To: design team
Subject: kick-off, powered walking exoskeleton for gait training

Our dealers' rehabilitation clinics want a wearable robot that lets one therapist get a patient with weak or paralysed legs standing and walking. It drives hips and knees, and comes with its own wheeled walker for balance. We plan 100 a year, at a works cost of no more than €28,000 each. Dealers' technicians repair it with ordinary keys.

**Wearer.** Up to 100 kg, in his own shoes. One unit must fit hip widths of 370 to 440 mm, hip to knee 390 to 460 mm and knee to ankle 370 to 470 mm. He gets in while seated.

**Motion.** Hips go from 15° back to 105° bent, knees from straight to 110°. Unloaded speeds are at least 150°/s at the hip and 250°/s at the knee. While the wearer rises from a chair, each hip must give 87 N m and each knee 111 N m for short spells.

**Power.** 48 V, from batteries on board: one hour at an average of 350 W. Packs are exchanged without tools.

**Mass.** 30 kg with batteries and walker. The robot's weight must not rest on the wearer.

**Safety.** If power fails, a knee must hold 111 N m against folding at any angle, yet still let the therapist straighten it. The therapist walks behind, steadies the wearer by the back with pulls of up to 500 N rearward, and must reach a stop control from there. No joint may trap a finger. IEC 80601-2-78 applies.

**Surroundings.** Dry indoor floors; surfaces are wiped between patients. The walker passes a 900 mm clinic door and folds for storage.

Processes and suppliers are open. Please come back with a layout, the sums behind it and a plain list of what falls short.

**Design reasoning**

**What the legs have to do**

Rising from a chair sets the drives: 111 N m at the knee, 87 N m at the hip. Power failure sets the brake: 111 N m at any knee angle. The wearer's weight runs down his own bones into the foot, so the frame carries only itself and the joint torques. It still needs an unbroken path from backpack to floor, or its weight hangs on his shoulders.

**Where to put the motor**

The obvious drive is a motor and reduction gear on the joint's own axis. The frameless motor I want has a 28 mm stack and the brake's magnet is 19 mm long. That is 47 mm beside the knee before any gear. With a ball screw lying along the limb, pushing a crank, the case stays 40 mm thick.

The motor gives 0.8 N m continuously and 2.4 N m at peak. On a 4 mm lead at 90 % efficiency, the peak makes 2π × 2.4 / 0.004 × 0.9 = 3.4 kN. An 8 mm lead would halve that, and with the best lever of 45 mm the knee would get only 76 N m. A 2 mm lead would need about 5,900 rpm for 250°/s; 4 mm needs 2,950. So the screw is 12 × 4.

The crank is 45 mm long. Its lever changes with the angle, which suits the job:

- The knee gives 111 N m or more from about 12° to 104° of bend, with 151 N m near 60°. Straight, it falls to 80 N m.
- The hip gives 124 N m at 0° and 121 N m at 90°. At 20° back it falls to 70 N m.

Two 3 mm steel links join crank and nut carrier. The carrier runs on two carriages of a miniature rail, because a leaning link pushes sideways: at 90° of hip bend, 0.336 × 3.4 = 1.1 kN. At the hip's full 135° the same thrust would push with 3.8 kN, and as the pin overhangs, the nearer carriage, rated 2.84 kN, would take even more than that. Peak torque is therefore for rising only, and beyond 110° of hip bend the controller allows half the thrust. The carriages sit 29 and 65 mm above the pin and the screw 22 mm beside it, so at 135° the nearer one then takes (1.9 × 65 − 1.7 × 22) / 36 = 2.4 kN.

**A knee that does not fold**

A brake on the knee's axis would have to hold 111 N m. On the motor shaft 3.2 N m is enough: 2π × 3.2 / 0.004 / 0.9 = 5.6 kN at the screw, times the shortest lever of 23 mm, holds 129 N m. There the links lean and carry 5.9 kN between them, over 66 mm² at their eyes, or 90 MPa. Each of the two pivot bearings takes about 3 kN of its 6 kN static rating. The brake acts through a sprag clutch, so a braked knee can still be straightened. The hips have no brake and go free without power; the wearer then leans on the walker and the therapist's grip. He could fall, so the manual has the therapist hold the backpack's bar at every step: 500 N, 394 mm above the hips, makes 197 N m, more than the 174 N m of both hips on rising. That stops only a fall forward; a hold against falling backward or sideways must be found before release. Brakes at the hips could keep a swinging leg off the floor, and him from sitting down with straight legs.

**Closing the gaps**

A crank that turns out of a case opens and shuts a pocket. Printed guards fill each crank out to a drum of 56 mm radius, 1 mm inside the knee case's round hood. The hip turns further than its drum is long, so its crank also draws a curved shutter out of a groove.

**One frame for many bodies**

Three frame sizes would triple the stock at dealers. I use slides instead. The hip blocks move on two 20 mm rods across the pelvis, for widths of 360 to 455 mm. Thigh and shank are keyed tubes in slit clamps with levers, 370 to 480 mm and 350 to 500 mm. The thigh tube is 7075, 22 mm with a 5 mm wall. At 111 N m its bending stress is about 120 MPa at the cross-pin hole, against a yield of about 500 MPa; its life at the hole's edge has yet to be calculated.

For getting in, the thigh hinges outward by 45° below the hip and latches when it swings shut. On a thigh under 410 mm the two motor caps would meet in deep bend, so a stop screw takes off 4.5° for each 10 mm.

The ankle is sprung, not driven: two die springs of 123 N/mm, 28 mm from the pivot, give 2 × 123 × 28² N mm/rad, or 3.4 N m per degree, over 10° each way. A 6 mm aluminium footplate under the shoe takes the frame's weight to the floor.

**The back**

The spine is a milled tray, 560 × 150 × 24 mm, and it is frame and electronics carrier in one. A welded tube frame would need a separate carrier for the boards. Two packs of 46.8 V and 5 Ah slide down T-rails on its sides and latch by themselves. Two handles and a cross bar stand behind, with the stop button between them. A 500 N pull at the middle of the 98 mm bar gives 12.3 N m, or 30 MPa in its 16 mm section.

**How it is made**

At 100 a year the drive cases come in four forms, 100 of each. Die-casting tools would never pay, so they are milled from 7075, as are the cranks. All four drives share bearing block, motor flange, end plate, joint shaft and link pins, which brings those to 400 or more. Covers, caps and guards are nylon, printed from powder: no tools, and left and right cost the same. Plates are cut by laser, and soft goods are cut flat and sewn.

Carbon laminate would make the footplates, rear plate and shin shells lighter. Moulds and hand lay-up for so few pieces work against the cost limit, so these are aluminium and nylon, and I pay in mass.

Motors, screws, rails, bearings, brakes, encoders, cells and die springs are bought.

**Cables**

A 7 mm cable enters each hip's motor cap. A 10 mm braided harness passes the hip, hangs in a loop beside the thigh and plugs in at the knee; the loop pays out when the hip bends or the thigh is lengthened. Its guides are open channels, screwed down over the finished harness, so nobody has to thread a plug through them.

**The walker**

Its sides are bent from 25.4 × 1.5 mm aluminium tube and hinge on a welded front frame. A sprung pin locks each side open, or folded in by 75°.

**Assembly and repair**

Crank, links, carrier, screw and motor are built as one train on the bench and laid into the case on its rail. Then the lid goes on and the screws into the bearing block are tightened, with the motor cap over them. Once encoder and end plate are off, and at the knee the brake with its clutch, the motor housing lifts off its flange with the stator inside, so a technician can get at the screw's bearings with crank and links left together. Spine, boards, housing and packs come first on the whole machine, then hips, thighs, shanks and feet, then the torso's straps and pads, and last the walker.

**Check against the brief**

The model doesn't have the spine's foot for sitting, the torso wrap's belt, the ankles' covers or a hold against falling backward or sideways yet, and all four hold up its release.

- Fit: met on all three ranges: hips 360 to 455 mm (370 to 440 asked), thighs 370 to 480 (390 to 460), shanks 350 to 500 (370 to 470). His own shoes, in a heel cup 85 mm wide inside, and his 100 kg on the feet are to be tested.
- Motion: met; asked are 15° back to 105° at the hip and 0 to 110° at the knee. The hip goes from 20° back to 135°, or to 117° on the shortest thigh, if the technician sets the stop screw. The knee goes from 0 to 130°.
- Torque on rising: the hip meets it, with at least 114 N m from 110° to 0°. The knee meets it from 104° to 12° and misses it over the last degrees, where the leg is nearly in line and needs less. Half of wearer and robot, 660 N, on at most 460 × sin 12° = 96 mm of thigh asks for 63 N m there, so I keep the motor. The buyer must agree to 80 N m at a straight knee.
- Speed: to be tested.
- Running time: met with new packs, 2 × 46.8 × 5 = 468 Wh, or 1.3 h at 350 W; packs aged to under 75 % of that must be replaced. Packs change without tools.
- Mass: missed. I estimate 34.5 kg with the walker, still to be weighed. No cheap cure: will the buyer take 35 kg, with 0.5 allowed for the spine's foot, the wrap's belt and the ankles' covers?
- Robot's weight off the wearer: missed without power and when he sits, otherwise to be tested. While the hips are powered, the path through the legs leads it to the footplates. Without power, or when he sits, the backpack can lean on him. Without power the manual has the therapist hold it up by the handles until he sits. For sitting, the spine needs an adjustable foot on the seat; its travel, its load and its room between wearer and chair back are still to be worked out.
- Getting in while seated: to be tested, with the thigh swung out by 45°.
- Knee hold without power: to be tested. The brake holds 129 N m at the weakest angle, only 116 N m without the screw's friction, but there 111 N m already puts 5.1 kN on the links' pins, about the static rating of needle bearings for them. The pins therefore turn in PTFE-lined steel bushes: 5.9 kN on 10 × 10 mm is 59 of the 250 MPa they bear.
- Pull at the back: the bar carries 500 N, at 30 of the 275 MPa where it yields; handles, spine and hips are to be tested with it.
- Stop control in the therapist's reach: met, it is between the handles, 56 mm above the bar.
- Repair with ordinary keys: missed in part. Links, pins, bushes and bearings are pressed in and need a press; the motor's end bearing, the encoder's hub and the knee's clutch are bonded to the rotor shaft and need heat and a puller. So dealers exchange whole drives, if the buyer agrees. A pressed dowel in the hip's hinge would prevent even that, so an M6 screw through lid and case holds the hinge's pin.
- Finger traps: missed at the ankle, where the gap between rocker and housing shuts from 2 × 51 × sin 10° = 18 mm to nothing; it needs a cover. The other joints and IEC 80601-2-78: to be tested.
- Wiping: missed on the fabric straps and loop pile, otherwise to be tested. The motor caps have open gills and the drives no seals but those of their bearings, so the manual allows a damp cloth, never a spray. Fabric straps and loop pile don't wipe clean: they need a wipeable facing or a fresh set for each patient.
- Door: met, about 830 of 900 mm over the rear feet. The walker folds.
- Cost: not costed; quotes must show before release whether €28,000 is kept. The shared drive parts, the small number of moulds and dies, and aluminium in place of laminate serve it.

One more weak spot: the front panel of the torso wrap is held by hook-and-loop alone. It comes right off for dressing, but worn tape must be replaced in time. A hold that doesn't hang on the tape is missed: a buckled belt over the panel must back it up. How its webbing is fastened to buckle and flaps, and what pull it must bear, are still to be worked out.

design.py (build123d, millimetres) builds the pieces and their assembly, and ends with product, the parts list, where each made piece names the folder of its shop programs. Its other words: bodies: what moves as one, the first standing still; joins: how the copies of a body hold; joints: a tree, each at 0 in the pose drawn; stops: copies that meet at the end of a range; loops: pins that close a linkage; couples: gears, screws, belts and cables; followers: pushed along until they touch; springs: their two ends; cables: drawn only; order: each copy with the way it comes from, and how far; show: about six seconds of the product at work; carries: the load of its use; yearly: how many are made in a year; spec: the ratings, loads, sizes and flows of such a product; drives: what moves each axis; balances: it walks, flies, swims or balances. Part 1 of 6:

FILE: design.py
"""X is the wearer's left, y backward, z up."""
import math
from collections import defaultdict
from functools import cache

from build123d import *


HIP_HEIGHT, LEG_X, THIGH, SHANK, ANKLE_HEIGHT = 942.8, 217, 410, 435, 100
HIP_WIDTHS, THIGHS, SHANKS = (360, 455), (370, 480), (350, 500)
HIP_RANGE, KNEE_RANGE, TWIST_RANGE, ABDUCTION, ANKLE_SWING = (-20, 135), (0, 130), (-5, 30), 4, 10
TORSO_LEAN = 0.45
POSE = {"left": dict(abduction=-1.5, hip=8, twist=-1, knee=8), "right": dict(abduction=-4, hip=1, twist=-4, knee=1)}

# ---- Threads: pitch, clearance hole, and the ISO 4762 head's diameter and key
METRIC = {3: (0.5, 3.4, 5.5, 2.5), 4: (0.7, 4.5, 7, 3), 5: (0.8, 5.5, 8.5, 4), 6: (1, 6.6, 10, 5), 8: (1.25, 9, 13, 6), 10: (1.5, 11, 16, 8)}
LEAD_IN = 0.4
PILOT = 2.3  # for 2.9 mm tapping screws in nylon

# ---- A drive, about its pivot: Y along the ball screw toward the motor, X toward the screw, Z toward the lid
CASE_HALF, ROOM_HALF, CHEEK_R = 20, 17, 27
CASE_X, ROOM_X, CORNER = (6, 97), (10, 93.5), 5.5
SCREW_X, SCREW_D, SCREW_LEAD = 70, 12, 4
CRANK_R, SLIDE_X, RAIL_X = 45, 48, 27
CRANK_START = 40  # the crank pin's angle from Y at full extension
TILT = {"hip": 18, "knee": 8}  # of the screw against torso and thigh
LINK, NUT_RISE = {"hip": 80, "knee": 123}, {"hip": 0, "knee": 25}
RANGE = {"hip": HIP_RANGE, "knee": KNEE_RANGE}
LINK_T, LINK_EYE, LINK_PIN, LINK_BORE, WEB_HALF, LINK_GAP = 3, 9.5, 10, 8, 4, 0.2
BUSH_D, BUSH_HALF, PIN_PLAY = 12, 5, 0.02  # the links' PTFE-lined steel bush 10 x 12 x 10, in an H7 bore and on a 10 f7 pin
SECTOR_R, SECTOR_HALF, NECK_R, NECK_HALF, HUB_HALF, SHAFT_COLLAR = 56, 16, 28, 9, 9.5, 1.5
WEB_SPAN = {"hip": (-14, 48), "knee": (-32, 70)}  # from the crank's pin: here the crank is a web between the links, with a guard on each side
GUARD_Z, GUARD_FOOT, GUARD_WALL = 8.8, 17, 2.5  # a guard stands on the web from this angle on, and bridges the link before it
GUARD_BOLTS = {"hip": [(38, 27), (49, 34)], "knee": [(44, 27), (44, 54)]}  # radius, angle from the pin
HOOD_R, HOOD_END = {"hip": (62, 65), "knee": (57, 60.5)}, {"hip": 114, "knee": 132}  # the case's round wall over the crank
HIP_CHEEK_END, SHUTTER_R, SHUTTER_SPAN, SHUTTER_HALF, RUNNER_W, TRACK_END = 198, (59, 61.5), (35.5, 109), 18.2, 7.5, 192
SHUTTER_LIP, SHUTTER_SLOT, TOOTH_R, TOOTH_BACK = 2.5, 62, 58.6, -9  # the crank's tooth draws the shutter out by its lip, and its tail pushes it home
SHUTTER_PAD, PAD_ANGLE, PAD_SQUEEZE = (12, 4, 3), 98, 0.6
CARRIER_FOOT, FLEXION_STOP = 10, (86.5, 40)  # the carrier's underside, and X and length of the screw under the hip's
PIVOT_BEARING, SCREW_BEARING, ROTOR_BEARING = (20, 37, 9), (10, 26, 8), (8, 16, 5)  # 6904, 7000 and 688
NUT_D, NUT_Y, NUT_FLANGE_Y, NUT_BOLT = 24, (-7, 33), 23, 16 * math.sqrt(0.5)  # 12 x 4 ball nut, measured from NUT_RISE above the link pin
CARRIAGES_Y, CARRIAGE_L, CARRIAGE_BOLTS = (29, 65), 34.7, (20, 15)  # miniature rail 12: two carriages take the moment between screw and link
RAIL_L, RAIL_HOLES = 175, range(20, 175, 25)
PAD_T, OVERRUN = 2, 0.5  # thin stops of 95 Shore A: the knee goes 2 degrees past straight at full thrust
BLOCK_H, BLOCK_HALF, BLOCK_SEAT, BLOCK_BOLT, BLOCK_DOWEL = 28, 23.4, 10, (18.5, 7), 5.5  # bearing block
DOWEL_SINK, BEARING_NIP = 7.5, 0.4  # a dowel's chamfer stands clear of the wall; the motor's flange stays clear of the block
MOTOR_BOLTS = [(x, y) for x in (-14, 14) for y in (-12.5, 12.5)]
MOTOR_D, MOTOR_H, STATOR_D, STACK_Z, ROTOR_BORE = 56, 59, 50, (15, 43), 26
END_SPIGOT, END_FLANGE, END_SCREW_DROP, END_SCREWS = 8.5, 2.5, 4.5, (0, 120, 240)
FLANGE_H, FOOT_SCREW_Z, FOOT_SCREWS = 8.5, 4.7, (0, 110, 250)
COLLAR_Z, CROSS_PIN_Z, CROSS_PIN, STUB_D, STUB_FLAT, STUB_DEPTH = 9, 12, 3, 8, 3.4, 20
STUB_PLAY = 0.02  # off the rotor shaft's seats
FREEWHEEL, FREEWHEEL_Z, CIRCLIP_GROOVE = (12, 32, 10), 51.5, (11.5, 1.1)  # sprag clutch CSK 12 PP, between a shoulder and a DIN 471 circlip
SHAFT_KEY, HUB_KEY = (4, 8, 1.1), (2, 8, 0.5)  # DIN 6885 A: width, length, and how deep each stands in its ring of the clutch
BRAKE_HUB_D, BRAKE_HUB_LIP, ARMATURE_BOLT_R, ARMATURE_T, LEAF_T = 46, 1, 19.5, 4.3, 0.8
BRAKE_GAP, BRAKE_BOLT_R, BRAKE_THREAD, BRAKE_LEAD_Z = 0.2, 18, 6, (73, 81)
BRAKE_SHIM = (40, 50, 0.5)  # DIN 988, behind the magnet; picked to set the air gap, which a feeler gauge reaches through the leads' notch
BRAKE_H, ENCODER_H, ENCODER_BOLT_R = {"hip": 0, "knee": 35}, 11, 21  # the knee's motor housing is longer by its brake
CAP_H, CAP_HALF, CAP_X, CAP_WALL, CAP_TIP, CAP_INLET = {"hip": 82, "knee": 113}, 32, (-40, 32), 2, 56, (-32.5, 44)
CAP_SEAT, CAP_BOLT = CASE_HALF + 2.6, (19, 15)  # a cap has screws of its own; the bearing block's lie flush under it
GILL_PITCH, GILL_W, GILL_TURN = 9, 3, 15  # the gills run round the cap to this far from its seam
LEAD_ANGLE, LEAD_R, SENSOR_BOLT_R = {"hip": 22, "knee": 42}, (54, 70), 22.8  # the joint encoder's lead and screws
SEAM_SCREWS = {"hip": ([(34.5, 30), (34.5, 64)], 4, 9.5), "knee": ([(-26, 107.5)], 13, 25)}  # they join a cap's halves: places, seat and length
GUIDE_R, HARNESS_Z, HARNESS_WAY, CONDUIT_X, CONDUIT_Y, CLIP = (52, 78), 30, 11.5, 24, (85, 212), (47, 172)
HARNESS_PLUG, PLUG_Y, CONDUIT_H = (18, 50), 73, 21.5  # its sleeve stands out of the conduit

# ---- Thigh and shank, measured along the limb
THIGH_ROD_D, SHANK_ROD_D, SLIDE_PLAY, KEY_W, KEY_DEPTH, TICK_STEP, ROD_WALL = 22, 20, 0.05, 6.1, 2.5, 10, 5
TWIST_BORE, TWIST_PIN, TWIST_BUSH = (65.5, 117.5), 92, (22, 25, 20)  # below the hip
SWING, SWING_DROP, SWING_PIN, FORK_HALF, FORK_FLOOR, BARREL_HALF = 45, 46, 12, 9, 14, 17  # a seated leg swings out to let the wearer in
TAIL_X, TAIL_END, BOLT_D, BOLT_TRAVEL = (17.3, 27.3), 104, 7, 6  # the crank's tail carries the plunger that bolts it shut
SWING_BUSH, RAMP_L, RAMP_DROP, THRUST_T = (14, 8), 10.5, (82, 98), 1.5
BUSH_PLAY = 0.03  # a 12 f7 journal, as an ISO 3547 wrapped bush in an H7 seat asks
THIGH_ROD = (TWIST_BORE[0] + THRUST_T, 309)
SOCKET, SOCKET_HALF, SOCKET_EDGE, COLLAR_H, COLLAR_HALF = (60, 202), 16, 10, 22, 19  # above the knee
COLLAR_BOLTS, COLLAR_LEVER = [(21, -8), (21, 8)], -20
BRACKET_H, BRACKET_HALF, BRACKET_FACE, BRACKET_BOLT, BRACKET_LIP = 23, 24.5, 24, 19, 8  # on the shortest thigh, knee case and collar turn beside the thigh plate
BRACKET_DROP, BRACKET_SCREWS, TWIST_LOCK = TWIST_BORE[1] + BRACKET_H / 2, [(-12.5, -11.5), (12.5, -11.5)], (11, 23)
THIGH_R, THIGH_PLATE, PLATE_MIDDLE, PLATE_DROP, PLATE_TILT, STRAP_T = 84, (60, 5), 27, 16, 13, 4
STRAP_PLATE, STRAP_MIDDLE, STRAP_BOLTS, THIGH_PAD = (36, 46, 3), 33, [(-10, 0), (10, 0)], (40, 50, 5)
SLEEVE, SLEEVE_X, SLEEVE_HALF, SLEEVE_CORNER, SLEEVE_PIN, CRANK_END = (31, 250), (-19, 14), 12.5, 10, 39, 60  # below the knee
SLEEVE_BORE, SLEEVE_SKIM = SHANK_ROD_D + 0.3, 0.3  # the extrusion's ends are milled to size
SHANK_COLLAR, SHANK_COLLAR_HALF, SHANK_LEVER, CROSS_CUT = (-20, 18), 17, -26, -2  # about the sleeve's end
CUFF_DROP, CUFF_IN, CUFF_R, CUFF_H, ARM_R, ARM_H, ARM_ROOT, ARM_BOLTS = 122, 95, 66, 140, (77, 89), (34, 12), 22, (-8, 8)
CUFF_T = 4.5
SHANK_ROD, ROCKER_TOP, ROCKER_PIN = (18, 305), 52, 35  # above the ankle

# ---- Ankle and foot, about the ankle: X forward, Y up
ANKLE_L, ANKLE_HALF, ANKLE_WALL, ANKLE_FLOOR, CHEEK_T, ROCKER_HALF = 56, 14, 10, -76, 3, 13.5
ROCKER_ARM, ANKLE_PIN, ANKLE_BUSH, ANKLE_PAD = (57, -12, 4), 12, 14, (9, 24, 2)
# ISO 10243 die springs of 123 N/mm give 3.4 N m a degree. From stop to stop they are pressed in 1 to 10.6 mm; their long-life rating is 12.8.
SPRING_X, SPRING_D, SPRING_BORE, SPRING_L, SPRING_FREE, SPRING_SINK = 28, 25, 12.5, 58, 64, 10
SEAT_BALL, SEAT_RISE, BALL_NECK, THUMB_L, GRUB_L = 6, 11, 4, 28, 22  # a screw's ball end, its height over the spring, and lengths from its centre
CHEEK_SCREWS = [(50.5, -32), (49, -83), (-45, -81), (-50.5, -32)]
FOOT_BOLTS = [(x, z) for x in (-12, 12) for z in (-7.5, 7.5)]
FOOT_IN, FOOT_HALF, HEEL, BALL, TOE, TOE_ANGLE, TOE_R = 84, 57, -72, 120, 73, 10, 200
LAYERS = {"sole": (0, 4), "plate": (4, 6), "spacer": (10, 3), "tread": (13, 3)}  # height above the floor, thickness
PLATE_TOP = sum(LAYERS["plate"])
FOOT_SENSORS, SENSOR_WINDOW, LEAD_X, BINDING_X = [(-22, 0), (103, 0)], 30, 4, 44
CUP_R, CUP_FLOOR, HEEL_END, TOE_START = 46, (-44, 2.5), 2, 84  # heel and toe treads float on their sensors, above the cup's floor and the binding
BINDING_BOLTS = [(BINDING_X + x, y) for x in (-15, 15) for y in (-25, 25)]
HEEL_BOLTS = [(-53, -15), (-53, 15)]
TOE_WINDOWS = [(4, 44, -42, -18), (4, 58, -12, 12), (4, 44, 18, 42)]  # in the footplate, between sole and tread

# ---- The back, seen from behind: X to the right, Y up from the hips, Z rearward from the spine's face
BACK_Y, SPINE_T, SPINE_FLOOR, SPINE_HALF, WAIST_HALF, SPINE_Y = 135, 24, 3, 75, 62, (-20, 540)
SPINE_WEB, SPINE_PANELS = 1.5, [(37, 50, 116), (43, 134, 186), (35, 344, 516)]  # the floor is thinner where nothing stands on it: half width, from, to
SPINE_BAYS, BAY_WALL = [(353, 393), (407, 461)], 4  # between its screws the upper wall is thinner
REAR_Z, SHELL, HOUSING_Y = 63, 2.5, (180, 540)
ROD_Y, ROD_Z, ROD_D, ROD_L = (54, 112), 42, 20, 360
PELVIS_Y, PELVIS_BOLTS = (38, 128), [(x, y) for x in (-52, 52) for y in (75, 91)]
ABDUCTION_Y, STOP_R, STOP_PIN, ABDUCTION_PIN, ABDUCTION_BUSH = 58, 36, 12, 20, (20, 23, 15, 30, 1.5)
HIP_BLOCK_X, HIP_BLOCK_Y, HIP_BLOCK_HALF, HIP_BOSS_HALF = (-129, 20), (-19, 69), 14, 22  # about the abduction pin
LUG_Y = BACK_Y + ROD_Z - HIP_BOSS_HALF - ABDUCTION_BUSH[4]
LUG_DEPTH, LUG_PIN, STOP_DEPTH = 30, 14.5, 18
STOP_SCREW, BLOCK_WINDOW = (10, 16), (-72, -24, 8.5, 41.5)  # two screws hold the stop pin between them, or are backed off to free the leg
WIDTH_CLAMP, WIDTH_KEY, WIDTH_SLIT, SLIT_W = (-112, 25), -88, 32, 2
NUT_POCKET = (17, 13.3, 3.5)  # holds the flats of the clamp's ISO 7040 M8 nut
COVER_SCREW, COVER_NOTCH, COVER_LUG = (-80, 25), [(-48, 66), (-48, 73.5)], (6, 78, 5)  # the second screw lies in the notch, on a lug: half width, top, half thickness
HOUSING_SCREWS = [(x, y) for x in (-69.5, 69.5) for y in (252, 345, 522)]
GRILLE_Y, GRILLE_SCREWS = (222, 318), [(x, y) for x in (-64, 64) for y in (231, 298)] + [(-26, 311), (26, 311)]
PLATE_SCREWS, PLATE_TOP_SCREWS = [(x, y) for x in (-56, 56) for y in (43, 101)], [(-66, 208), (66, 208)]
PLATE_T, PLATE_Y, FLAP, FLAP_ANGLE, FLAP_R = 1.5, (24, 221), 48, 35, 3
HANDLE_X, HANDLE_Y, HANDLE_T, HANDLE_EDGE, BAR_AT, BAR_D, BAR_THREAD = 58, (368, 505), 18, 6, (394, 38), 16, 14
BOSS_Z, BOARD_T = 9, 1.6
DRIVER, DRIVER_HOLES, DRIVERS_AT = (62, 66), [(-26, -28), (26, 28)], [(x, y) for y in (228, 297) for x in (-32.5, 32.5)]
DRIVER_RESTS = [(26, -22), (-27, 28)]  # under the plugs
MOTOR_PLUG_H, SHEATH_Z = 19, 51
POWER, POWER_HOLES, POWER_AT = (96, 90), [(x, y) for x in (-43, 43) for y in (-40, 40)], (0, 380)
DRIVER_PLUGS = {"supply": (-18, 26), "bus": (12, 28), "motor": (0, -27), "sensors": (26.5, 9), "brake": (23, -28)}
POWER_PLUGS, COMPUTER_PLUGS = {"stop": (-43, -6), "computer": (0, 39), "switch": (43, 21)}, {"supply": (0, -39), "remote": (-26, 39), "stop": (42, 20)}
BATTERY_PLUGS, DRIVE_PLUGS, BUS_PLUGS = [(-30, 28), (30, 28)], [(-9, -38), (9, -38), (-27, -38), (27, -38)], [(-24, -39), (24, -39)]
COMPUTER, COMPUTER_HOLES, COMPUTER_AT = (96, 90), POWER_HOLES, (0, 478)
BATTERY_X, BATTERY_Y, BATTERY_Z, CELLS_AT = (75.5, 156), (245, 528), (4, 51), (86, 272, 7.5)
BATTERY_WALLS, BATTERY_LIPS, BATTERY_SKIN, BATTERY_VENT = (3, 9), (1.4, 7.2), 2.5, (260, 36)  # outside and toward the spine; the lid lies within the lips
BATTERY_EDGE, BATTERY_SEAM, BATTERY_PLUG = 1.5, (87, 2, 0.5), (20, 10)
TEE_NECK, TEE_SLOT = 9.6, (14.6, 2.9, 6.3)  # width, and its faces from the spine's side
TEE_Y, TEE_L, TEE_Z, TEE_SCREWS = 400, 200, 14, (-80, 0, 80)
DOCK_Y, DOCK_Z, DOCK_SCREWS, SOCKET_AT, LATCH_AT, LATCH_SEAT, LATCH_NUT = 217, (3, 49), (224, 238), (106, 26), (106, 236), 54.6, 42.5
TONGUE_END, TONGUE_HALF, TONGUE_Z, TONGUE_RAMP = 225, 7, (34, 39), (6.6, 3.8)
PADS_Y, PAD, PAD_CORNER, BACK_PLATE_T, CLINCH_HOLE = (102, 261, 405), (152, 140, 20), 20, 2, 5.4
BACK_SCREWS = [(s * x, y) for x, y in ((57, 56), (57.5, 145), (69.5, 210), (69.5, 290), (69.5, 468), (47, 533)) for s in (-1, 1)]  # in the spine's walls, close to the straps
REMOTE_TILT, REMOTE_AT, REMOTE_H, REMOTE_SPLIT = 40, (-18, 562, 84), 24, 12
MAGNET, MAGNET_AT = (10, 3), (18, -14)  # a pair holds the remote in its cradle
REMOTE_SCREWS, CRADLE_SCREWS = [(-65, -40), (-65, 36), (70, -40), (68, 41)], [(-30, 22), (30, 22)]
COIL_TOP, COIL_Z, COIL_R, COIL_PITCH, COIL_TURNS = 492, 62, 8, 7, 17  # the cord hangs in two coiled runs
SCREEN, KEYS_AT = (108, 65), (86, 22)
KEYS = [(0, 0), (13, 0), (-13, 0), (0, 13), (0, -13), (-13, -14), (16, 16)]
KEY_BOARD_Z, KEY_BOARD_HOLES, SWITCH_H = 13, [(-11, 12), (11, -12)], 2.1

# ---- Soft goods: steps of a strip, see strip()
WRAP_Z, WRAP_H, WRAP_T, WRAP_DIP, HEM_W = 183, 254, 5, 30, 8
WRAP_SIDE = [("go", 24), ("bend", -90, 65), ("go", 76)]
FLAP_SCREWS, FLAP_BAR = [(12, y) for y in (-105, -35, 35, 105)], (16, 246, 3)  # a bar clamps each flap to the back plate
WRAP_FLANK = [("go", 10), ("bend", -62, 92), ("go", 6)]
WRAP_FRONT_R = 245
WRAP = WRAP_FLANK + [("bend", -56, WRAP_FRONT_R)] + WRAP_FLANK[::-1]  # the front panel, between two side flaps
RING_Z, WEBBING_T, RING_WIRE = (108, 198), 1.5, 4
TAPE_T, CLOSURE_T = 1, 2  # hook or loop tape, and the two pressed together
STITCH_IN, STITCH_W, STITCH_DEPTH = 5, 0.8, 0.3  # the seam along a padded strap's edges
FLANK_LOOP, WRAP_SEAM = [("go", 2), ("bend", -45, 92)], ("bend", -1, 92)  # the wrap is faced with loop pile, in three panels between bound edges
FRONT_LEAD, FRONT_LOOP = [("go", HEM_W), *FLANK_LOOP, WRAP_SEAM], [("bend", -16, 92), *WRAP[2:-2], ("bend", -16, 92)]
RING_HOOK, RING_SEWN, RING_JOG = WRAP_FLANK + [("bend", -6, WRAP_FRONT_R)], 48, 20  # a ring strap is sewn to its flap, and steps up onto its hook tape
JOG_ANGLE = math.degrees(math.acos(1 - CLOSURE_T / 2 / RING_JOG))
RING_ROOT = [("go", RING_SEWN), ("bend", JOG_ANGLE, RING_JOG), ("bend", -JOG_ANGLE, RING_JOG)]
RING_STRAP = RING_ROOT + RING_HOOK + [("go", 14), ("bend", 180, WRAP_T + CLOSURE_T + WEBBING_T + RING_WIRE / 2), ("go", 16)]
SHOULDER_AT, SHOULDER_SPLAY, SHOULDER_W, SHOULDER_T = (66, 494), 28, 58, 5
SHOULDER_SCREWS, SHOULDER_BAR, SIDE_SCREW, SIDE_BAR = [(18, -21), (18, 21)], (14, 56, 3), 12, (18, 25, 3)
BAR_PAD_T, BAR_PAD_LAP = 12, 3  # foam over each bar, level with the back pads
SHOULDER = [("go", 26), ("bend", 48, 60), ("go", 44), ("turn", 10, 90), ("bend", 94, 70), ("turn", -48, 100), ("bend", 19, 110), ("go", 34), ("turn", -17, 130), ("go", 5), ("bend", 60, 50), ("tip", 46, 22)]
CHEST_STEP, BUCKLE_X, BUCKLE_GAP, SIDE_LAP, TAIL_ANGLE = 7, 55, 24, 34, 28
SIDE_STRAP = [("go", 60), ("turn", -61, 40), ("bend", 69, 30), ("go", 6), ("turn", 29.4, 60), ("go", 61.2), ("bend", 61.5, 45), ("go", 24)]
STRAP_PITCH, SHIN_R, CLIMB_R = STRAP_T + CLOSURE_T, CUFF_R + CUFF_T, 40
THIGH_STRAP = [("tip", 20, 18), ("bend", -70, THIGH_R + STRAP_PITCH), ("go", 39), ("bend", -180, THIGH_R + STRAP_PITCH / 2), ("go", 39), ("bend", -180, THIGH_R),
               ("go", 39), ("bend", -90, THIGH_R - STRAP_PITCH / 2), ("go", 4)]  # its ends overlap by 270, and by 155 on a thigh of 700
THIGH_LOOP = [("bend", -80, THIGH_R), *THIGH_STRAP[6:8]]
CLIMB = math.sqrt((SHIN_R + STRAP_PITCH - CLIMB_R) ** 2 - (SHIN_R - CLIMB_R) ** 2)  # behind the calf a shin strap climbs onto its own first end
CLIMB_ANGLE = math.degrees(math.atan2(CLIMB, SHIN_R - CLIMB_R))
SHIN_STRAP = [("go", 4), ("bend", CLIMB_ANGLE - 355, SHIN_R), ("go", CLIMB), ("bend", -CLIMB_ANGLE, CLIMB_R), ("bend", -110, SHIN_R + STRAP_PITCH), ("tip", 22, 20)]
SHIN_START, SHIN_LOOP, SHIN_HOOK, SHIN_Z, SHIN_SCREWS = -230, 145, (15, 90), (-38, 38), (-70, 70)  # angles from the shin's front; the tapes' from the strap's start
SHIN_PAD = [("go", 10), ("bend", -170, CUFF_R - 10), ("go", 10)]
FLAP_STEPS = [("bend", 90, 14), ("go", 35), ("bend", 62, 46), ("tip", 26, 24)]
BINDING_W, BINDING_T, BINDING_BASE, BINDING_PLATE_T = 76, 2.5, 80, 3
BINDING = FLAP_STEPS[::-1] + [("go", BINDING_BASE)] + FLAP_STEPS
INSTEP_SIDE = [("go", 12), FLAP_STEPS[2], ("go", FLAP_STEPS[3][1]), ("bend", 28, 8)]
INSTEP_T, INSTEP_TOP, RATCHET, LADDER_W, LADDER_TOP, LADDER_PITCH = 2, 18, (26, 28, 12), 16, 36, 3

# ---- The walker: a side frame in its own plane, X backward, Y up
WALKER_AT, WALKER_YAW, WALKER_HALF, WALKER_SPLAY, WALKER_FLARE, LEG_RAKE = (-12, -60), -1.5, 390, 3.6, 2, 6
TUBE, LEG_TUBE, BRACE_TUBE, HINGE_TUBE, TUBE_BEND, BAR_BEND = (25.4, 1.5), (22, 1.5), (16, 1.5), (30, 2), 62, 55
FRAME_FOOT, FRAME_X, GRIP_HEIGHT, GRIP_END, FRAME_STEP, REAR_TOP = 215, (-368, 78), 920, -75, (-55, 715), 655
BAR_HEIGHTS, BAR_BOW, HINGE_SPAN, BRACE_HEIGHT = (746, 636), 48, (603, 779), 248
BRACE_BOLT, CLAMP_HALF, RING_H, RING_TOP = 32, 12, 16, HINGE_SPAN[0] - 0.5
LOCK_DISC, COLLAR_TOP, COLLAR_SCREWS, TRIGGER_Z, TRIGGER_HALF = (62, 4), 56, (12, 40), (44, 76), 7.5  # heights from the disc's top
FOLD, LOCK_R, LOCK_D, LOCK_STEM, LOCK_LIFT = 75, 22.5, 9, 5, 6  # the pin locks a side open or folded; lifted, its thin tip runs in the slot between the two holes
LOCK_SPRING_Z, LOCK_SPRING_D, LOCK_WIRE, LOCK_FREE, LOCK_COILS, STEM_TOP = (14, 40), 7.5, 0.8, 32, 12, 50  # 7 to 14 N
GRIP_D, GRIP_HALF, GRIP_FLANGE = 34, 52, (38, 4)
WHEEL_D, WHEEL_W, AXLE_HALF, LEG_HOLES, LEG_BUTTON, LEG_L = 125, 24, 15.5, range(285, 536, 25), 460, 495


# ======== Sizes that are worked out
def sin(degrees):
    return math.sin(math.radians(degrees))


def cos(degrees):
    return math.cos(math.radians(degrees))


def polar(radius, angle):
    """A place in a drive, by its angle from Y toward X."""
    return radius * sin(angle), radius * cos(angle)


def crank_angle(joint, flexion):
    return CRANK_START + flexion - RANGE[joint][0]


def slide_y(joint, flexion):
    """Where the carrier's link pin stands along the screw."""
    x, y = polar(CRANK_R, crank_angle(joint, flexion))
    return y + math.sqrt(LINK[joint] ** 2 - (SLIDE_X - x) ** 2)


def in_drive(joint, across, up):
    """A place that is measured square to the torso or the thigh, in the drive's own axes."""
    return across * cos(TILT[joint]) - up * sin(TILT[joint]), across * sin(TILT[joint]) + up * cos(TILT[joint])


HEAD = {j: round(slide_y(j, RANGE[j][0]) + NUT_RISE[j] + NUT_Y[1] + OVERRUN + PAD_T, 1) for j in RANGE}  # the bearing block's underside
LEDGE = {j: round(slide_y(j, RANGE[j][1]) + NUT_RISE[j] + NUT_Y[0] - OVERRUN - PAD_T, 1) for j in RANGE}
TOP = {j: HEAD[j] + BLOCK_H for j in RANGE}
MOTOR_TOP = {j: MOTOR_H + BRAKE_H[j] for j in RANGE}
ARMATURE_Z = FREEWHEEL_Z + FREEWHEEL[2]
RAIL_OVER = {"hip": 20, "knee": -4.5}  # the hip's rail ends under its cap
RAIL_Y = {j: TOP[j] + RAIL_OVER[j] - RAIL_L for j in RANGE}
RAIL_SCREWS = {j: [(RAIL_X, RAIL_Y[j] + y) for y in RAIL_HOLES if RAIL_Y[j] + y < TOP[j]] for j in RANGE}
BLOCK_DOWELS = {j: [(SCREW_X, HEAD[j] + BLOCK_DOWEL)] for j in RANGE}  # they carry the screw's thrust into case and lid
PIN_ANGLE = {j: crank_angle(j, 0) + TILT[j] for j in RANGE}  # on a crank whose limb points to -Y
BLOCK_SCREWS, CAP_SCREWS = ({j: [(SCREW_X + s * x, HEAD[j] + y) for s in (-1, 1)] for j in RANGE} for x, y in (BLOCK_BOLT, CAP_BOLT))
LID_SCREWS = {"hip": [(-7, 41), (2, 75), (78, -16), (106, 76)], "knee": [(14, 62), (66, 38), (88, 73)]}
LID_DOWELS = {"hip": [(0, 53), (68, -16)], "knee": [(8, 71), (66, 73)]}
CONDUIT_SCREWS = [(3, 112), (0, 170)]
GUIDE_SCREWS = [(GUIDE_R[1], -12), (GUIDE_R[1], 12)]
WIDTH_RANGE = [w / 2 + CASE_HALF - LEG_X for w in HIP_WIDTHS]
STOP_X = STOP_R * sin(ABDUCTION) + STOP_PIN / 2
TWIST_MID, TWIST_HALF = sum(TWIST_RANGE) / 2, (TWIST_RANGE[1] - TWIST_RANGE[0]) / 2
ANKLE_BASE = sum(LAYERS["plate"]) - ANKLE_HEIGHT
ANKLE_STOP = [(x, (ROCKER_ARM[1] - ANKLE_PAD[2] - x * sin(ANKLE_SWING)) / cos(ANKLE_SWING)) for x in (ANKLE_L, ANKLE_L - ANKLE_WALL)]  # a wall's sloping top

LOW, HIGH = (Align.CENTER, Align.CENTER, Align.MIN), (Align.CENTER, Align.CENTER, Align.MAX)
CUT, KEEP = Mode.SUBTRACT, Mode.INTERSECT
X, Y, Z = Vector(1, 0, 0), Vector(0, 1, 0), Vector(0, 0, 1)


# ======== Sketches and features that many pieces use
def disc(x, y, radius):
    """A circle that an outline runs round."""
    return x, y, 0, radius


def outline(*nodes):
    """A sketch through corners (x, y), rounded corners (x, y, radius) and discs, counterclockwise."""
    nodes = [(*n, 0, 0)[:4] for n in nodes]
    runs = []
    for a, b in zip(nodes, nodes[1:] + nodes[:1]):
        span = Vector(b[0] - a[0], b[1] - a[1])
        way = span.normalized().rotate(Axis.Z, math.degrees(math.asin((a[3] - b[3]) / span.length)))
        runs.append([Vector(a[:2]) + way.cross(Z) * a[3], Vector(b[:2]) + way.cross(Z) * b[3], way])
    for node, before, after in zip(nodes, runs[-1:] + runs, runs):
        setback = node[2] * math.tan(math.radians(before[2].get_angle(after[2])) / 2) if node[2] else 0
        before[1], after[0] = before[1] - before[2] * setback, after[0] + after[2] * setback
    with BuildSketch() as sketch:
        with BuildLine():
            for before, after in zip(runs[-1:] + runs, runs):
                if (after[0] - before[1]).length > 1e-6:
                    TangentArc(before[1], after[0], tangent=before[2])
                if (after[1] - after[0]).length > 1e-6:
                    Line(after[0], after[1])
        make_face()
    return sketch.sketch


def oblong(x0, x1, y0, y1, radius=0):
    return outline((x0, y0, radius), (x1, y0, radius), (x1, y1, radius), (x0, y1, radius))


def both_sides(*half):
    """An outline that is symmetric about Y, from its +X half, bottom to top."""
    return outline(*half, *[(-n[0], *n[1:]) for n in half[::-1] if n[0]])


def slot(a, b, width):
    return outline(disc(*a, width / 2), disc(*b, width / 2))


def sector(inner, outer, start, end):
    """A part of a ring in a drive, between two angles from Y toward X."""
    with BuildSketch() as sketch:
        with BuildLine():
            for radius in (inner, outer):
                CenterArc((0, 0), radius, 90 - end, end - start)
            for angle in (start, end):
                Line(polar(inner, angle), polar(outer, angle))
        make_face()
    return sketch.sketch


def slab(sketch, low, high, mode=Mode.ADD, plane=Plane.XY):
    """Extrudes a sketch between two heights over a plane."""
    return extrude(plane.offset(low) * sketch, amount=high - low, dir=plane.z_dir, mode=mode)


def rounds(diameter, low, high, spots=((0, 0),), mode=Mode.ADD, plane=Plane.XY):
    """Round bosses or holes between two heights over a plane."""
    with Locations(*[plane * Pos(x, y, low) for x, y in spots]):
        Cylinder(diameter / 2, high - low, align=LOW, mode=mode)


def turned(*profile, mode=Mode.ADD):
    """Revolves (radius, z) corners about Z."""
    return revolve(Plane.XZ * outline(*profile), Axis.Z, mode=mode)


def facing(point, way):
    """The place of a hole's mouth or of a screw: Z points out of the work."""
    return Plane(origin=point, z_dir=way).location


def on_top(spots, z):
    return [Pos(x, y, z) for x, y in spots]


def below(spots, z):
    return [Pos(x, y, z) * Rot(180, 0, 0) for x, y in spots]


def drilled(mouths, diameter, depth, sink=0):
    """Holes, with a 90 degree countersink or lead-in of diameter sink."""
    with Locations(*mouths):
        Cylinder(diameter / 2, depth, align=HIGH, mode=CUT)
        if sink:
            Cone(diameter / 2, sink / 2, (sink - diameter) / 2, align=HIGH, mode=CUT)


def seat(mouths, diameter, depth):
    """An H7 bore with its lead-in."""
    drilled(mouths, diameter, depth, diameter + 2 * LEAD_IN)


def tapped(mouths, size, depth):
    """Blind threads: the tap drill goes three pitches further."""
    drilled(mouths, size, depth)
    drilled(mouths, size - METRIC[size][0], depth + 3 * METRIC[size][0])


def sunk(mouths, size, depth):
    """Clearance holes for ISO 10642 heads."""
    drilled(mouths, METRIC[size][1], depth, 2.24 * size)


def rim(part, z):
    """The outer edges of the level faces at z."""
    return [e for f in part.faces().filter_by(Plane.XY) if abs(f.center().Z - z) < 1e-4 for e in f.outer_wire().edges()]


def mirrored(piece, plane):
    with BuildPart() as other:
        mirror(piece, about=plane)
    return other.part


def strip_places(steps):
    """Where a strip stands before each step and after the last: X along it, Z square to its face."""
    places = [Location()]
    for kind, size, *radius in steps:
        if kind in ("go", "tip"):
            move = Pos(size, 0, 0)
        else:
            centre = (Z if kind == "bend" else Y) * math.copysign(radius[0], size)
            move = Pos(centre) * (Rot(0, -size, 0) if kind == "bend" else Rot(0, 0, size)) * Pos(-centre)
        places.append(places[-1] * move)
    return places


def strip_panel(step, width, first):
    """The flat outline of a straight step; a tip has round corners at the strip's end."""
    radius = step[2] if step[0] == "tip" else 0
    near, far = (radius, 0) if first else (0, radius)
    return outline((0, -width / 2, near), (step[1], -width / 2, far), (step[1], width / 2, far), (0, width / 2, near))


def strip(steps, width, thickness, lift=0, across=0, mode=Mode.ADD):
    """A strip cut flat and laid along steps: ("go", length), ("tip", length, corner radius), ("bend", angle, radius)
    out of its plane and ("turn", angle, radius) in it. It lies lift above the line of the steps, and across beside it."""
    section = Plane.YZ * oblong(across - width / 2, across + width / 2, lift, lift + thickness)
    for k, (step, place) in enumerate(zip(steps, strip_places(steps))):
        if step[0] in ("go", "tip"):
            slab(Pos(0, across) * strip_panel(step, width, k == 0), lift, lift + thickness, mode, Plane(place))
        else:
            sign = math.copysign(1, step[1])
            axis = Axis(Z * sign * step[2], -Y * sign) if step[0] == "bend" else Axis(Y * sign * step[2], Z * sign)
            revolve(place * section, axis.located(place), abs(step[1]), mode=mode)


def square_ended(steps):
    return [("go", step[1]) if step[0] == "tip" else step for step in steps]


def stitch(steps, width, thickness, lift=0):
    """The seams along both edges of a strip's upper face."""
    for side in (-1, 1):
        strip(square_ended(steps), STITCH_W, 2 * STITCH_DEPTH, lift + thickness - STITCH_DEPTH, side * (width / 2 - STITCH_IN), CUT)


def bent_tube(points, size, radius):
    with BuildPart() as tube:
        with BuildLine() as path:
            FilletPolyline(*points, radius=radius)
        with BuildSketch(Plane(origin=points[0], z_dir=Vector(points[1]) - Vector(points[0]))):
            Circle(size[0] / 2)
            Circle(size[0] / 2 - size[1], mode=CUT)
        sweep(path=path.line)
    return tube.part


# ======== The drives of hip and knee
def case_outline(joint):
    """The side of a drive case and of its lid, with the round cheek that covers the links."""
    top, (rear, front), cheek = TOP[joint], CASE_X, HOOD_R[joint][1]
    nose = lambda angle, radius: (*polar(cheek / cos(8), angle), radius)
    if joint == "hip":
        lug = [(front, 52, 8), (*in_drive(joint, LUG_Y, 36), 6), (*in_drive(joint, LUG_Y, 112), 4), (front, 154, CORNER)]
        heel = nose(HOOD_END[joint] - 1, CORNER)
        return outline(disc(0, 0, CHEEK_R), (-29, -32, 20), nose(HIP_CHEEK_END + 4, 6), disc(0, 0, cheek), heel, (front, heel[1], 5), *lug, (front, top, 2), (rear, top, 3), (rear, 118, 30))
    shoulder = (rear, (SOCKET[1] + rear * sin(TILT[joint])) / cos(TILT[joint]), CORNER)
    hood = [(*polar(CHEEK_R + 5, HOOD_END[joint] + 14), 8), nose(HOOD_END[joint] + 3, 2), disc(0, 0, cheek), nose(78, CORNER)]
    return outline(disc(0, 0, CHEEK_R), *hood, (front, 48, 12), (front, top, 2), (rear, top, 3), shoulder, (*in_drive(joint, 2, SOCKET[1]), 3), (*in_drive(joint, 2, 44), 20))


def case_room(joint):
    """The pocket for screw, rail, links and crank, open at the top for the bearing block"""
    top, ledge, (rear, front), gate = TOP[joint], LEDGE[joint], ROOM_X, SECTOR_R + 3
    mouth, hood, end = 2 * SCREW_X - front, HOOD_R[joint][0], HOOD_END[joint]
    upper = [(front, ledge, CORNER), (front, top + 10)]
    lip = [polar(90, end), polar(hood / cos(3), end), disc(0, 0, hood)]
    if joint == "hip":
        return outline(*lip, (hood / cos(3), ledge), *upper, (rear, top + 10), (rear, 38, 3), (5, 33, 3), (-15, 33), (-50, 48), (-50, -90), (60, -90))
    swept = [(20, hood, 3), (2, hood, CORNER), (2, -90)]
    return outline(*lip, (hood, 14, 30), (gate, 34, 30), (gate, ledge), *upper, (mouth, top + 10), (mouth, top - 4), (rear, top - 4, CORNER), (rear, 80, CORNER), (20, 77, 3), *swept)


def shutter_track():
    """The groove in the hip's case and lid"""
    with BuildSketch() as track:
        with BuildLine(mode=Mode.PRIVATE) as middle:
            CenterArc((0, 0), SHUTTER_R[1] - RUNNER_W / 2, 90 - TRACK_END, TRACK_END - SHUTTER_SPAN[0])
        SlotArc(middle.wire(), RUNNER_W + 0.7)
    return track.sketch


@cache
def drive_case(joint):
    with BuildPart() as case:
        slab(case_outline(joint), -CASE_HALF, ROOM_HALF)
        chamfer(rim(case, -CASE_HALF), 1.5)
        limb = Rot(0, 0, TILT[joint])
        if joint == "knee":  # the round-backed socket of the thigh rod
            along = Plane(limb * Plane.ZX.location)
            slab(outline((-SOCKET_HALF, -SOCKET_HALF, SOCKET_EDGE), (SOCKET_HALF, -SOCKET_HALF, SOCKET_EDGE), (SOCKET_HALF, 8), (-SOCKET_HALF, 8)), 40, SOCKET[1], plane=along)
            rounds(100, -ROOM_HALF, ROOM_HALF, mode=CUT)
            seat([along * Pos(0, 0, SOCKET[1])], THIGH_ROD_D, SOCKET[1] - SOCKET[0])
            tapped([along * Pos(z, x, SOCKET[1]) for x, z in COLLAR_BOLTS], 5, 12)
            slab(outline((63, 45, CORNER), (86, 45, CORNER), (93, 52, CORNER), (93, 66, CORNER), (63, 66, CORNER)), -ROOM_HALF, ROOM_HALF, CUT)
        else:  # the lug takes the abduction pin and the stop pin
            seat([limb * facing((LUG_Y, ABDUCTION_Y, 0), X)], ABDUCTION_PIN, LUG_DEPTH)
            seat([limb * facing((LUG_Y, ABDUCTION_Y + STOP_R, 0), X)], STOP_PIN, STOP_DEPTH)
            pin_screw = on_top([in_drive(joint, LUG_Y - LUG_PIN, ABDUCTION_Y)], ROOM_HALF)
            drilled(pin_screw, 6, 2 * CASE_HALF)  # the screw through the abduction pin has its thread beyond it
            drilled(pin_screw, 6.6, ROOM_HALF)
            rounds(6, -LEDGE[joint] - 1, 40, [(FLEXION_STOP[0], 0)], CUT, Plane.XZ)
            rounds(6.6, 15, 40, [(FLEXION_STOP[0], 0)], CUT, Plane.XZ)
        slab(case_room(joint), -ROOM_HALF, ROOM_HALF, CUT)
        slab(oblong(31, 50, TOP[joint] - 10, TOP[joint] + 5), 6, ROOM_HALF, CUT)  # way for the motor's cable
        if joint == "hip":
            slab(shutter_track(), -SHUTTER_HALF - 0.3, -ROOM_HALF, CUT)
        rounds(45, -ROOM_HALF, -HUB_HALF)
        seat([Pos(0, 0, -HUB_HALF)], PIVOT_BEARING[1], PIVOT_BEARING[2])
        rounds(32, -CASE_HALF + 1, 0, mode=CUT)
        rounds(26, -CASE_HALF, 0, mode=CUT)  # an anvil backs the inner ring through it, and a drift reaches the shaft's end
        tapped(on_top(LID_SCREWS[joint] + (CONDUIT_SCREWS if joint == "knee" else []), ROOM_HALF), 4, 11)
        seat(on_top(LID_DOWELS[joint], ROOM_HALF), 6, DOWEL_SINK)
        sunk(below(BLOCK_SCREWS[joint], -CASE_HALF), 4, 3)
        drilled(below(CAP_SCREWS[joint], -CASE_HALF), 3.4, 3)
        seat(on_top(BLOCK_DOWELS[joint], -ROOM_HALF), 6, 3)
        sunk(below(RAIL_SCREWS[joint], -CASE_HALF), 4, 3)
    return case.part


@cache
def drive_lid(joint):
    with BuildPart() as lid:
        slab(case_outline(joint), ROOM_HALF, CASE_HALF)
        chamfer(rim(lid, CASE_HALF), 1.5)
        rounds(2 * CHEEK_R - 1, HUB_HALF, ROOM_HALF)
        seat(below([(0, 0)], HUB_HALF), PIVOT_BEARING[1], PIVOT_BEARING[2])
        rounds(32, 0, CASE_HALF, mode=CUT)
        sunk(on_top(LID_SCREWS[joint], CASE_HALF), 4, 3)
        sunk(on_top(BLOCK_SCREWS[joint], CASE_HALF), 4, 3)
        drilled(on_top(CAP_SCREWS[joint], CASE_HALF), 3.4, 3)
        seat(below(LID_DOWELS[joint] + BLOCK_DOWELS[joint], ROOM_HALF), 6, 3)
        drilled(on_top([polar(SENSOR_BOLT_R, LEAD_ANGLE[joint] + a) for a in (90, 270)], CASE_HALF), 3, 12)
        slab(slot(*[polar(r, LEAD_ANGLE[joint]) for r in LEAD_R], 7), 0, CASE_HALF, CUT)  # the encoder's lead
        if joint == "knee":
            slab(slot((CONDUIT_X, 160), (CONDUIT_X, 200), 13), 0, CASE_HALF, CUT)
            drilled(on_top(CONDUIT_SCREWS, CASE_HALF), 4.5, 3)
        else:
            drilled(on_top([in_drive(joint, LUG_Y - LUG_PIN, ABDUCTION_Y)], CASE_HALF), 6.6, 3)
            drilled([Rot(0, 0, TILT[joint]) * p for p in on_top(GUIDE_SCREWS, CASE_HALF)], 3, 3)
            slab(shutter_track(), ROOM_HALF, SHUTTER_HALF + 0.3, CUT)
    return lid.part


def make_hip_case_left():
    return drive_case("hip")


def make_hip_case_right():
    return mirrored(drive_case("hip"), Plane.XY)


def make_knee_case_right():
    return drive_case("knee")


def make_knee_case_left():
    return mirrored(drive_case("knee"), Plane.XY)


def make_hip_lid_left():
    return drive_lid("hip")


def make_hip_lid_right():
    return mirrored(drive_lid("hip"), Plane.XY)


def make_knee_lid_right():
    return drive_lid("knee")


def make_knee_lid_left():
    return mirrored(drive_lid("knee"), Plane.XY)


def crank_blank(joint, socket):
    """A round sector with the limb's socket toward -Y. About the pin it is a web between the links."""
    angle = PIN_ANGLE[joint]
    pin, (lead, step) = polar(CRANK_R, angle), (angle + a for a in WEB_SPAN[joint])
    side = outline(*socket, disc(0, 0, SECTOR_R), (*polar(SECTOR_R / cos(3), lead), 1), disc(0, 0, 17))
    full = outline((-45, -120), (90, -120), (90, polar(70, step)[1]), polar(70, step), disc(0, 0, 12.9), (-45, -12))
    with BuildPart() as crank:
        slab(side, -SECTOR_HALF, SECTOR_HALF)
        slab(full, -SECTOR_HALF, SECTOR_HALF, KEEP)
        rounds(2 * NECK_R, NECK_HALF, SECTOR_HALF, mode=CUT)
        rounds(2 * NECK_R, -SECTOR_HALF, -NECK_HALF, mode=CUT)
        slab(side, -BUSH_HALF, BUSH_HALF)
        if joint == "hip":
            slab(sector(SECTOR_R - 4, TOOTH_R, lead, angle + TOOTH_BACK), -BUSH_HALF, BUSH_HALF)
        rounds(25, -HUB_HALF, HUB_HALF - SHAFT_COLLAR)  # it and the shaft's collar bear on the inner rings only
        rounds(26, HUB_HALF - SHAFT_COLLAR, HUB_HALF, mode=CUT)
        seat([Pos(0, 0, HUB_HALF - SHAFT_COLLAR)], PIVOT_BEARING[0], 2 * HUB_HALF)
        seat(on_top([pin], BUSH_HALF), BUSH_D, 2 * BUSH_HALF)
        drilled(on_top(guard_screws(joint), BUSH_HALF), 3.4, 2 * BUSH_HALF)
    return crank.part


def guard_screws(joint):
    return [polar(radius, PIN_ANGLE[joint] + angle) for radius, angle in GUARD_BOLTS[joint]]


@cache
def guard_blank(joint):
    """Fills the crank out to a smooth drum, but for the link's slot, and keeps the link on its pin."""
    angle, (lead, step), limb = PIN_ANGLE[joint], WEB_SPAN[joint], Rot(0, 0, CRANK_START - PIN_ANGLE[joint])
    with BuildPart() as guard:
        slab(sector(NECK_R, SECTOR_R, angle + lead, angle + step), GUARD_Z, SECTOR_HALF)
        slab(sector(NECK_R, SECTOR_R, angle + GUARD_FOOT, angle + step), BUSH_HALF, GUARD_Z)
        slab(outline(polar(70, angle + step + 40), polar(70, angle + step - 0.3), disc(0, 0, 13.3)), 0, SECTOR_HALF, CUT)
        if joint == "hip":  # it stops short of the rail
            slab(limb * oblong(0, RAIL_X + 7.5, RAIL_Y[joint] - 1.5, 70, 1), 0, SECTOR_HALF, CUT)
        else:
            slab(sector(NECK_R + GUARD_WALL, SECTOR_R - GUARD_WALL, angle + lead + 4, angle - 12), GUARD_Z, SECTOR_HALF - GUARD_WALL, CUT)
    return guard.part

def guard_a(joint):
    with BuildPart() as guard:
        add(guard_blank(joint))
        rounds(3.2, 0, SECTOR_HALF, guard_screws(joint), CUT)
        rounds(6.2, SECTOR_HALF - 3, SECTOR_HALF, guard_screws(joint), CUT)
    return guard.part


def guard_b(joint):
    with BuildPart() as guard:
        mirror(guard_blank(joint), about=Plane.XY)
        rounds(PILOT, 1.5 - SECTOR_HALF, 0, guard_screws(joint), CUT)
    return guard.part


def make_hip_guard_a():
    return guard_a("hip")


def make_hip_guard_b():
    return guard_b("hip")


def make_knee_guard_a():
    return guard_a("knee")


def make_knee_guard_b():
    return guard_b("knee")


SHUTTER_PADS = [Rot(0, 0, -PAD_ANGLE) * Rot(0, turn, 0) * Pos(0, SHUTTER_R[0], SHUTTER_HALF + 0.3 + PAD_SQUEEZE - SHUTTER_PAD[2]) for turn in (0, 180)]


def make_hip_shutter():  # closes the gap between case and guards while the hip is bent
    (inner, outer), (start, end) = SHUTTER_R, SHUTTER_SPAN
    with BuildPart() as shutter:
        slab(sector(inner, outer, start, end), -SHUTTER_HALF, SHUTTER_HALF)
        slab(sector(SECTOR_R + 0.6, inner, end - SHUTTER_LIP, end), -SECTOR_HALF, SECTOR_HALF)
        slab(sector(inner, outer, end, HOOD_END["hip"]), -SECTOR_HALF, SECTOR_HALF)  # the nose that the crank's tail pushes
        slab(sector(inner - 1, outer + 1, start - 1, start + 5), -GUARD_Z, GUARD_Z, CUT)  # room for the carrier
        for side in (-1, 1):  # its runners, and room for the links
            slab(sector(outer - RUNNER_W, inner, start + 5, end), *sorted((side * ROOM_HALF, side * SHUTTER_HALF)))
            slab(sector(inner - 1, outer + 1, start, SHUTTER_SLOT), *sorted((side * (BUSH_HALF - 0.4), side * GUARD_Z)), CUT)
            slab(sector(SECTOR_R + 0.6, inner, 2 * PAD_ANGLE - end, end), *sorted((side * GUARD_Z, side * ROOM_HALF)))
        for place in SHUTTER_PADS:
            slab(centred((SHUTTER_PAD[0] + 0.4, 14)), 0, SHUTTER_PAD[2], CUT, Plane(place))
    return shutter.part


def make_shutter_pad():  # drags in the groove, so that the shutter stays where the crank leaves it
    return block_of(SHUTTER_PAD, 0, SHUTTER_PAD[2], 1)


def sleeve_section(grow=0):
    return oblong(SLEEVE_X[0] - grow, SLEEVE_X[1] + grow, -SLEEVE_HALF - grow, SLEEVE_HALF + grow, SLEEVE_CORNER + grow)


def make_hip_crank():  # a fork for the thigh's barrel, with a tail behind it
    (face, back), ear = TAIL_X, -SWING_DROP - SECTOR_HALF
    with BuildPart() as crank:
        add(crank_blank("hip", [(-BARREL_HALF, ear - 1), (face, ear - 1), (face, -TAIL_END), (back, -TAIL_END, 4), (back, -49.5, 6.5)]))
        slab(oblong(ear - 2, -SWING_DROP, -20, 20) - slot((-SWING_DROP, 0), (0, 0), 2 * SECTOR_HALF), -BARREL_HALF, face, CUT, Plane.YZ)
        slab(oblong(-FORK_HALF, FORK_HALF, ear - 2, FORK_FLOOR - SWING_DROP), -SECTOR_HALF, SECTOR_HALF, CUT)
        seat([facing((-BARREL_HALF, -SWING_DROP, 0), -X)], SWING_BUSH[0], 38)
        drilled([facing((-BARREL_HALF, -SWING_DROP, 0), -X)], 6.5, 60)  # for driving the pin out
        drilled([facing((back, -TWIST_PIN, 0), X)], 10, back - face)
    return crank.part


def make_thigh_barrel():  # it swings toward +Z, and is turned round for the other leg; the two flats of its tongue are the stops
    end, half, flat, shoulder = TWIST_BORE[1], SECTOR_HALF, FORK_FLOOR - 0.1, -SWING_DROP - SECTOR_HALF - 0.5
    reach = half * math.tan(math.radians(TWIST_HALF)) + 3 / cos(TWIST_HALF) - 3.1
    on_slope = lambda z: (flat - z * sin(SWING)) / cos(SWING) - SWING_DROP
    ridge = flat * math.tan(math.radians(SWING / 2))
    with BuildPart() as barrel:
        slab(outline((-end, -half, 2), (shoulder, -half), (shoulder, half), (-end, half, 2)), -BARREL_HALF, BARREL_HALF, plane=Plane.YZ)
        slab(outline((shoulder, -half), (on_slope(ridge), -half, 1), (on_slope(ridge), ridge, flat), (on_slope(half), half, 1), (shoulder, half)), 0.1 - FORK_HALF, FORK_HALF - 0.1, plane=Plane.YZ)
        seat([facing((FORK_HALF - 0.1, -SWING_DROP, 0), X)], SWING_PIN, 2 * FORK_HALF)
        seat([facing((BARREL_HALF, -TWIST_PIN, 0), X)], BOLT_D, 2 * BARREL_HALF)
        seat([facing((0, -end, 0), -Y)], TWIST_BUSH[1], end - TWIST_BORE[0])
        slab(slot((-reach, -TWIST_PIN), (reach, -TWIST_PIN), 6.2), -half, half, CUT)  # its ends stop the leg's rotation
        for side in (-1, 1):  # ramps that push the bolt back as the leg swings shut
            ramp = [(side * (BARREL_HALF - BOLT_TRAVEL), -half), (side * BARREL_HALF, -half), (side * BARREL_HALF, RAMP_L - half)]
            slab(outline(*ramp[::side]), *RAMP_DROP, CUT, Plane.XZ)
        tapped([facing((x, -end, z), -Y) for x, z in BRACKET_SCREWS], 4, 8)
    return barrel.part


SWING_STEP = [(SWING_PIN / 2 + 0.015, FORK_HALF - 0.6), ((SWING_PIN - BUSH_PLAY) / 2, FORK_HALF - 0.2), ((SWING_PIN - BUSH_PLAY) / 2, BARREL_HALF - 0.6), (SWING_PIN / 2 - 0.4, BARREL_HALF), (0, BARREL_HALF)]


def make_swing_pin():  # 0.03 tight in the barrel, f7 in the bushes; the front bush goes in after it
    with BuildPart() as pin:
        turned(*[(r, -z) for r, z in SWING_STEP[::-1]], *SWING_STEP)
    return pin.part


def make_knee_crank():
    rear = SLEEVE_X[0] - 4.5
    with BuildPart() as crank:
        add(crank_blank("knee", [(rear, -24, 10), (rear, -CRANK_END, 3), (12, -CRANK_END, 20)]))
        slab(sleeve_section(0.1 - SLEEVE_SKIM), SLEEVE[0], CRANK_END, CUT, Plane.XZ)  # glue gap 0.1
        seat([Pos(0, -SLEEVE_PIN, SECTOR_HALF)], 6, 2 * SECTOR_HALF)
    return crank.part


PIN_SHOULDER, PIN_END = BUSH_HALF + LINK_GAP, BUSH_HALF + LINK_GAP + LINK_T + 0.3
PIN_STEP = [((LINK_PIN - PIN_PLAY) / 2, PIN_SHOULDER), (LINK_BORE / 2 + 0.015, PIN_SHOULDER), (LINK_BORE / 2 + 0.015, PIN_END - 0.3), (LINK_BORE / 2 - 0.3, PIN_END), (0, PIN_END)]


def make_link_pin():  # its middle turns in the bush; the links are pressed 0.03 tight against its shoulders
    with BuildPart() as pin:
        turned(*[(r, -z) for r, z in PIN_STEP[::-1]], *PIN_STEP)
    return pin.part


def push_link(joint):
    length = LINK[joint]
    with BuildPart() as link:
        slab(outline(disc(0, 0, LINK_EYE), (18, -6, 30), (length - 18, -6, 30), disc(length, 0, LINK_EYE), (length - 18, 6, 30), (18, 6, 30)), 0, LINK_T)
        seat(below([(0, 0), (length, 0)], 0), LINK_BORE, LINK_T)
    return link.part


def make_hip_link():
    return push_link("hip")


def make_knee_link():
    return push_link("knee")


CARRIAGE_HOLES = [(x * CARRIAGE_BOLTS[0] / 2, y * CARRIAGE_BOLTS[1] / 2) for x in (-1, 1) for y in (-1, 1)]
CARRIAGE_SCREWS = [(RAIL_X - SLIDE_X + x, middle + y) for middle in CARRIAGES_Y for x, y in CARRIAGE_HOLES]
NUT_SCREWS = [(x * NUT_BOLT, y * NUT_BOLT) for x in (-1, 1) for y in (-1, 1)]
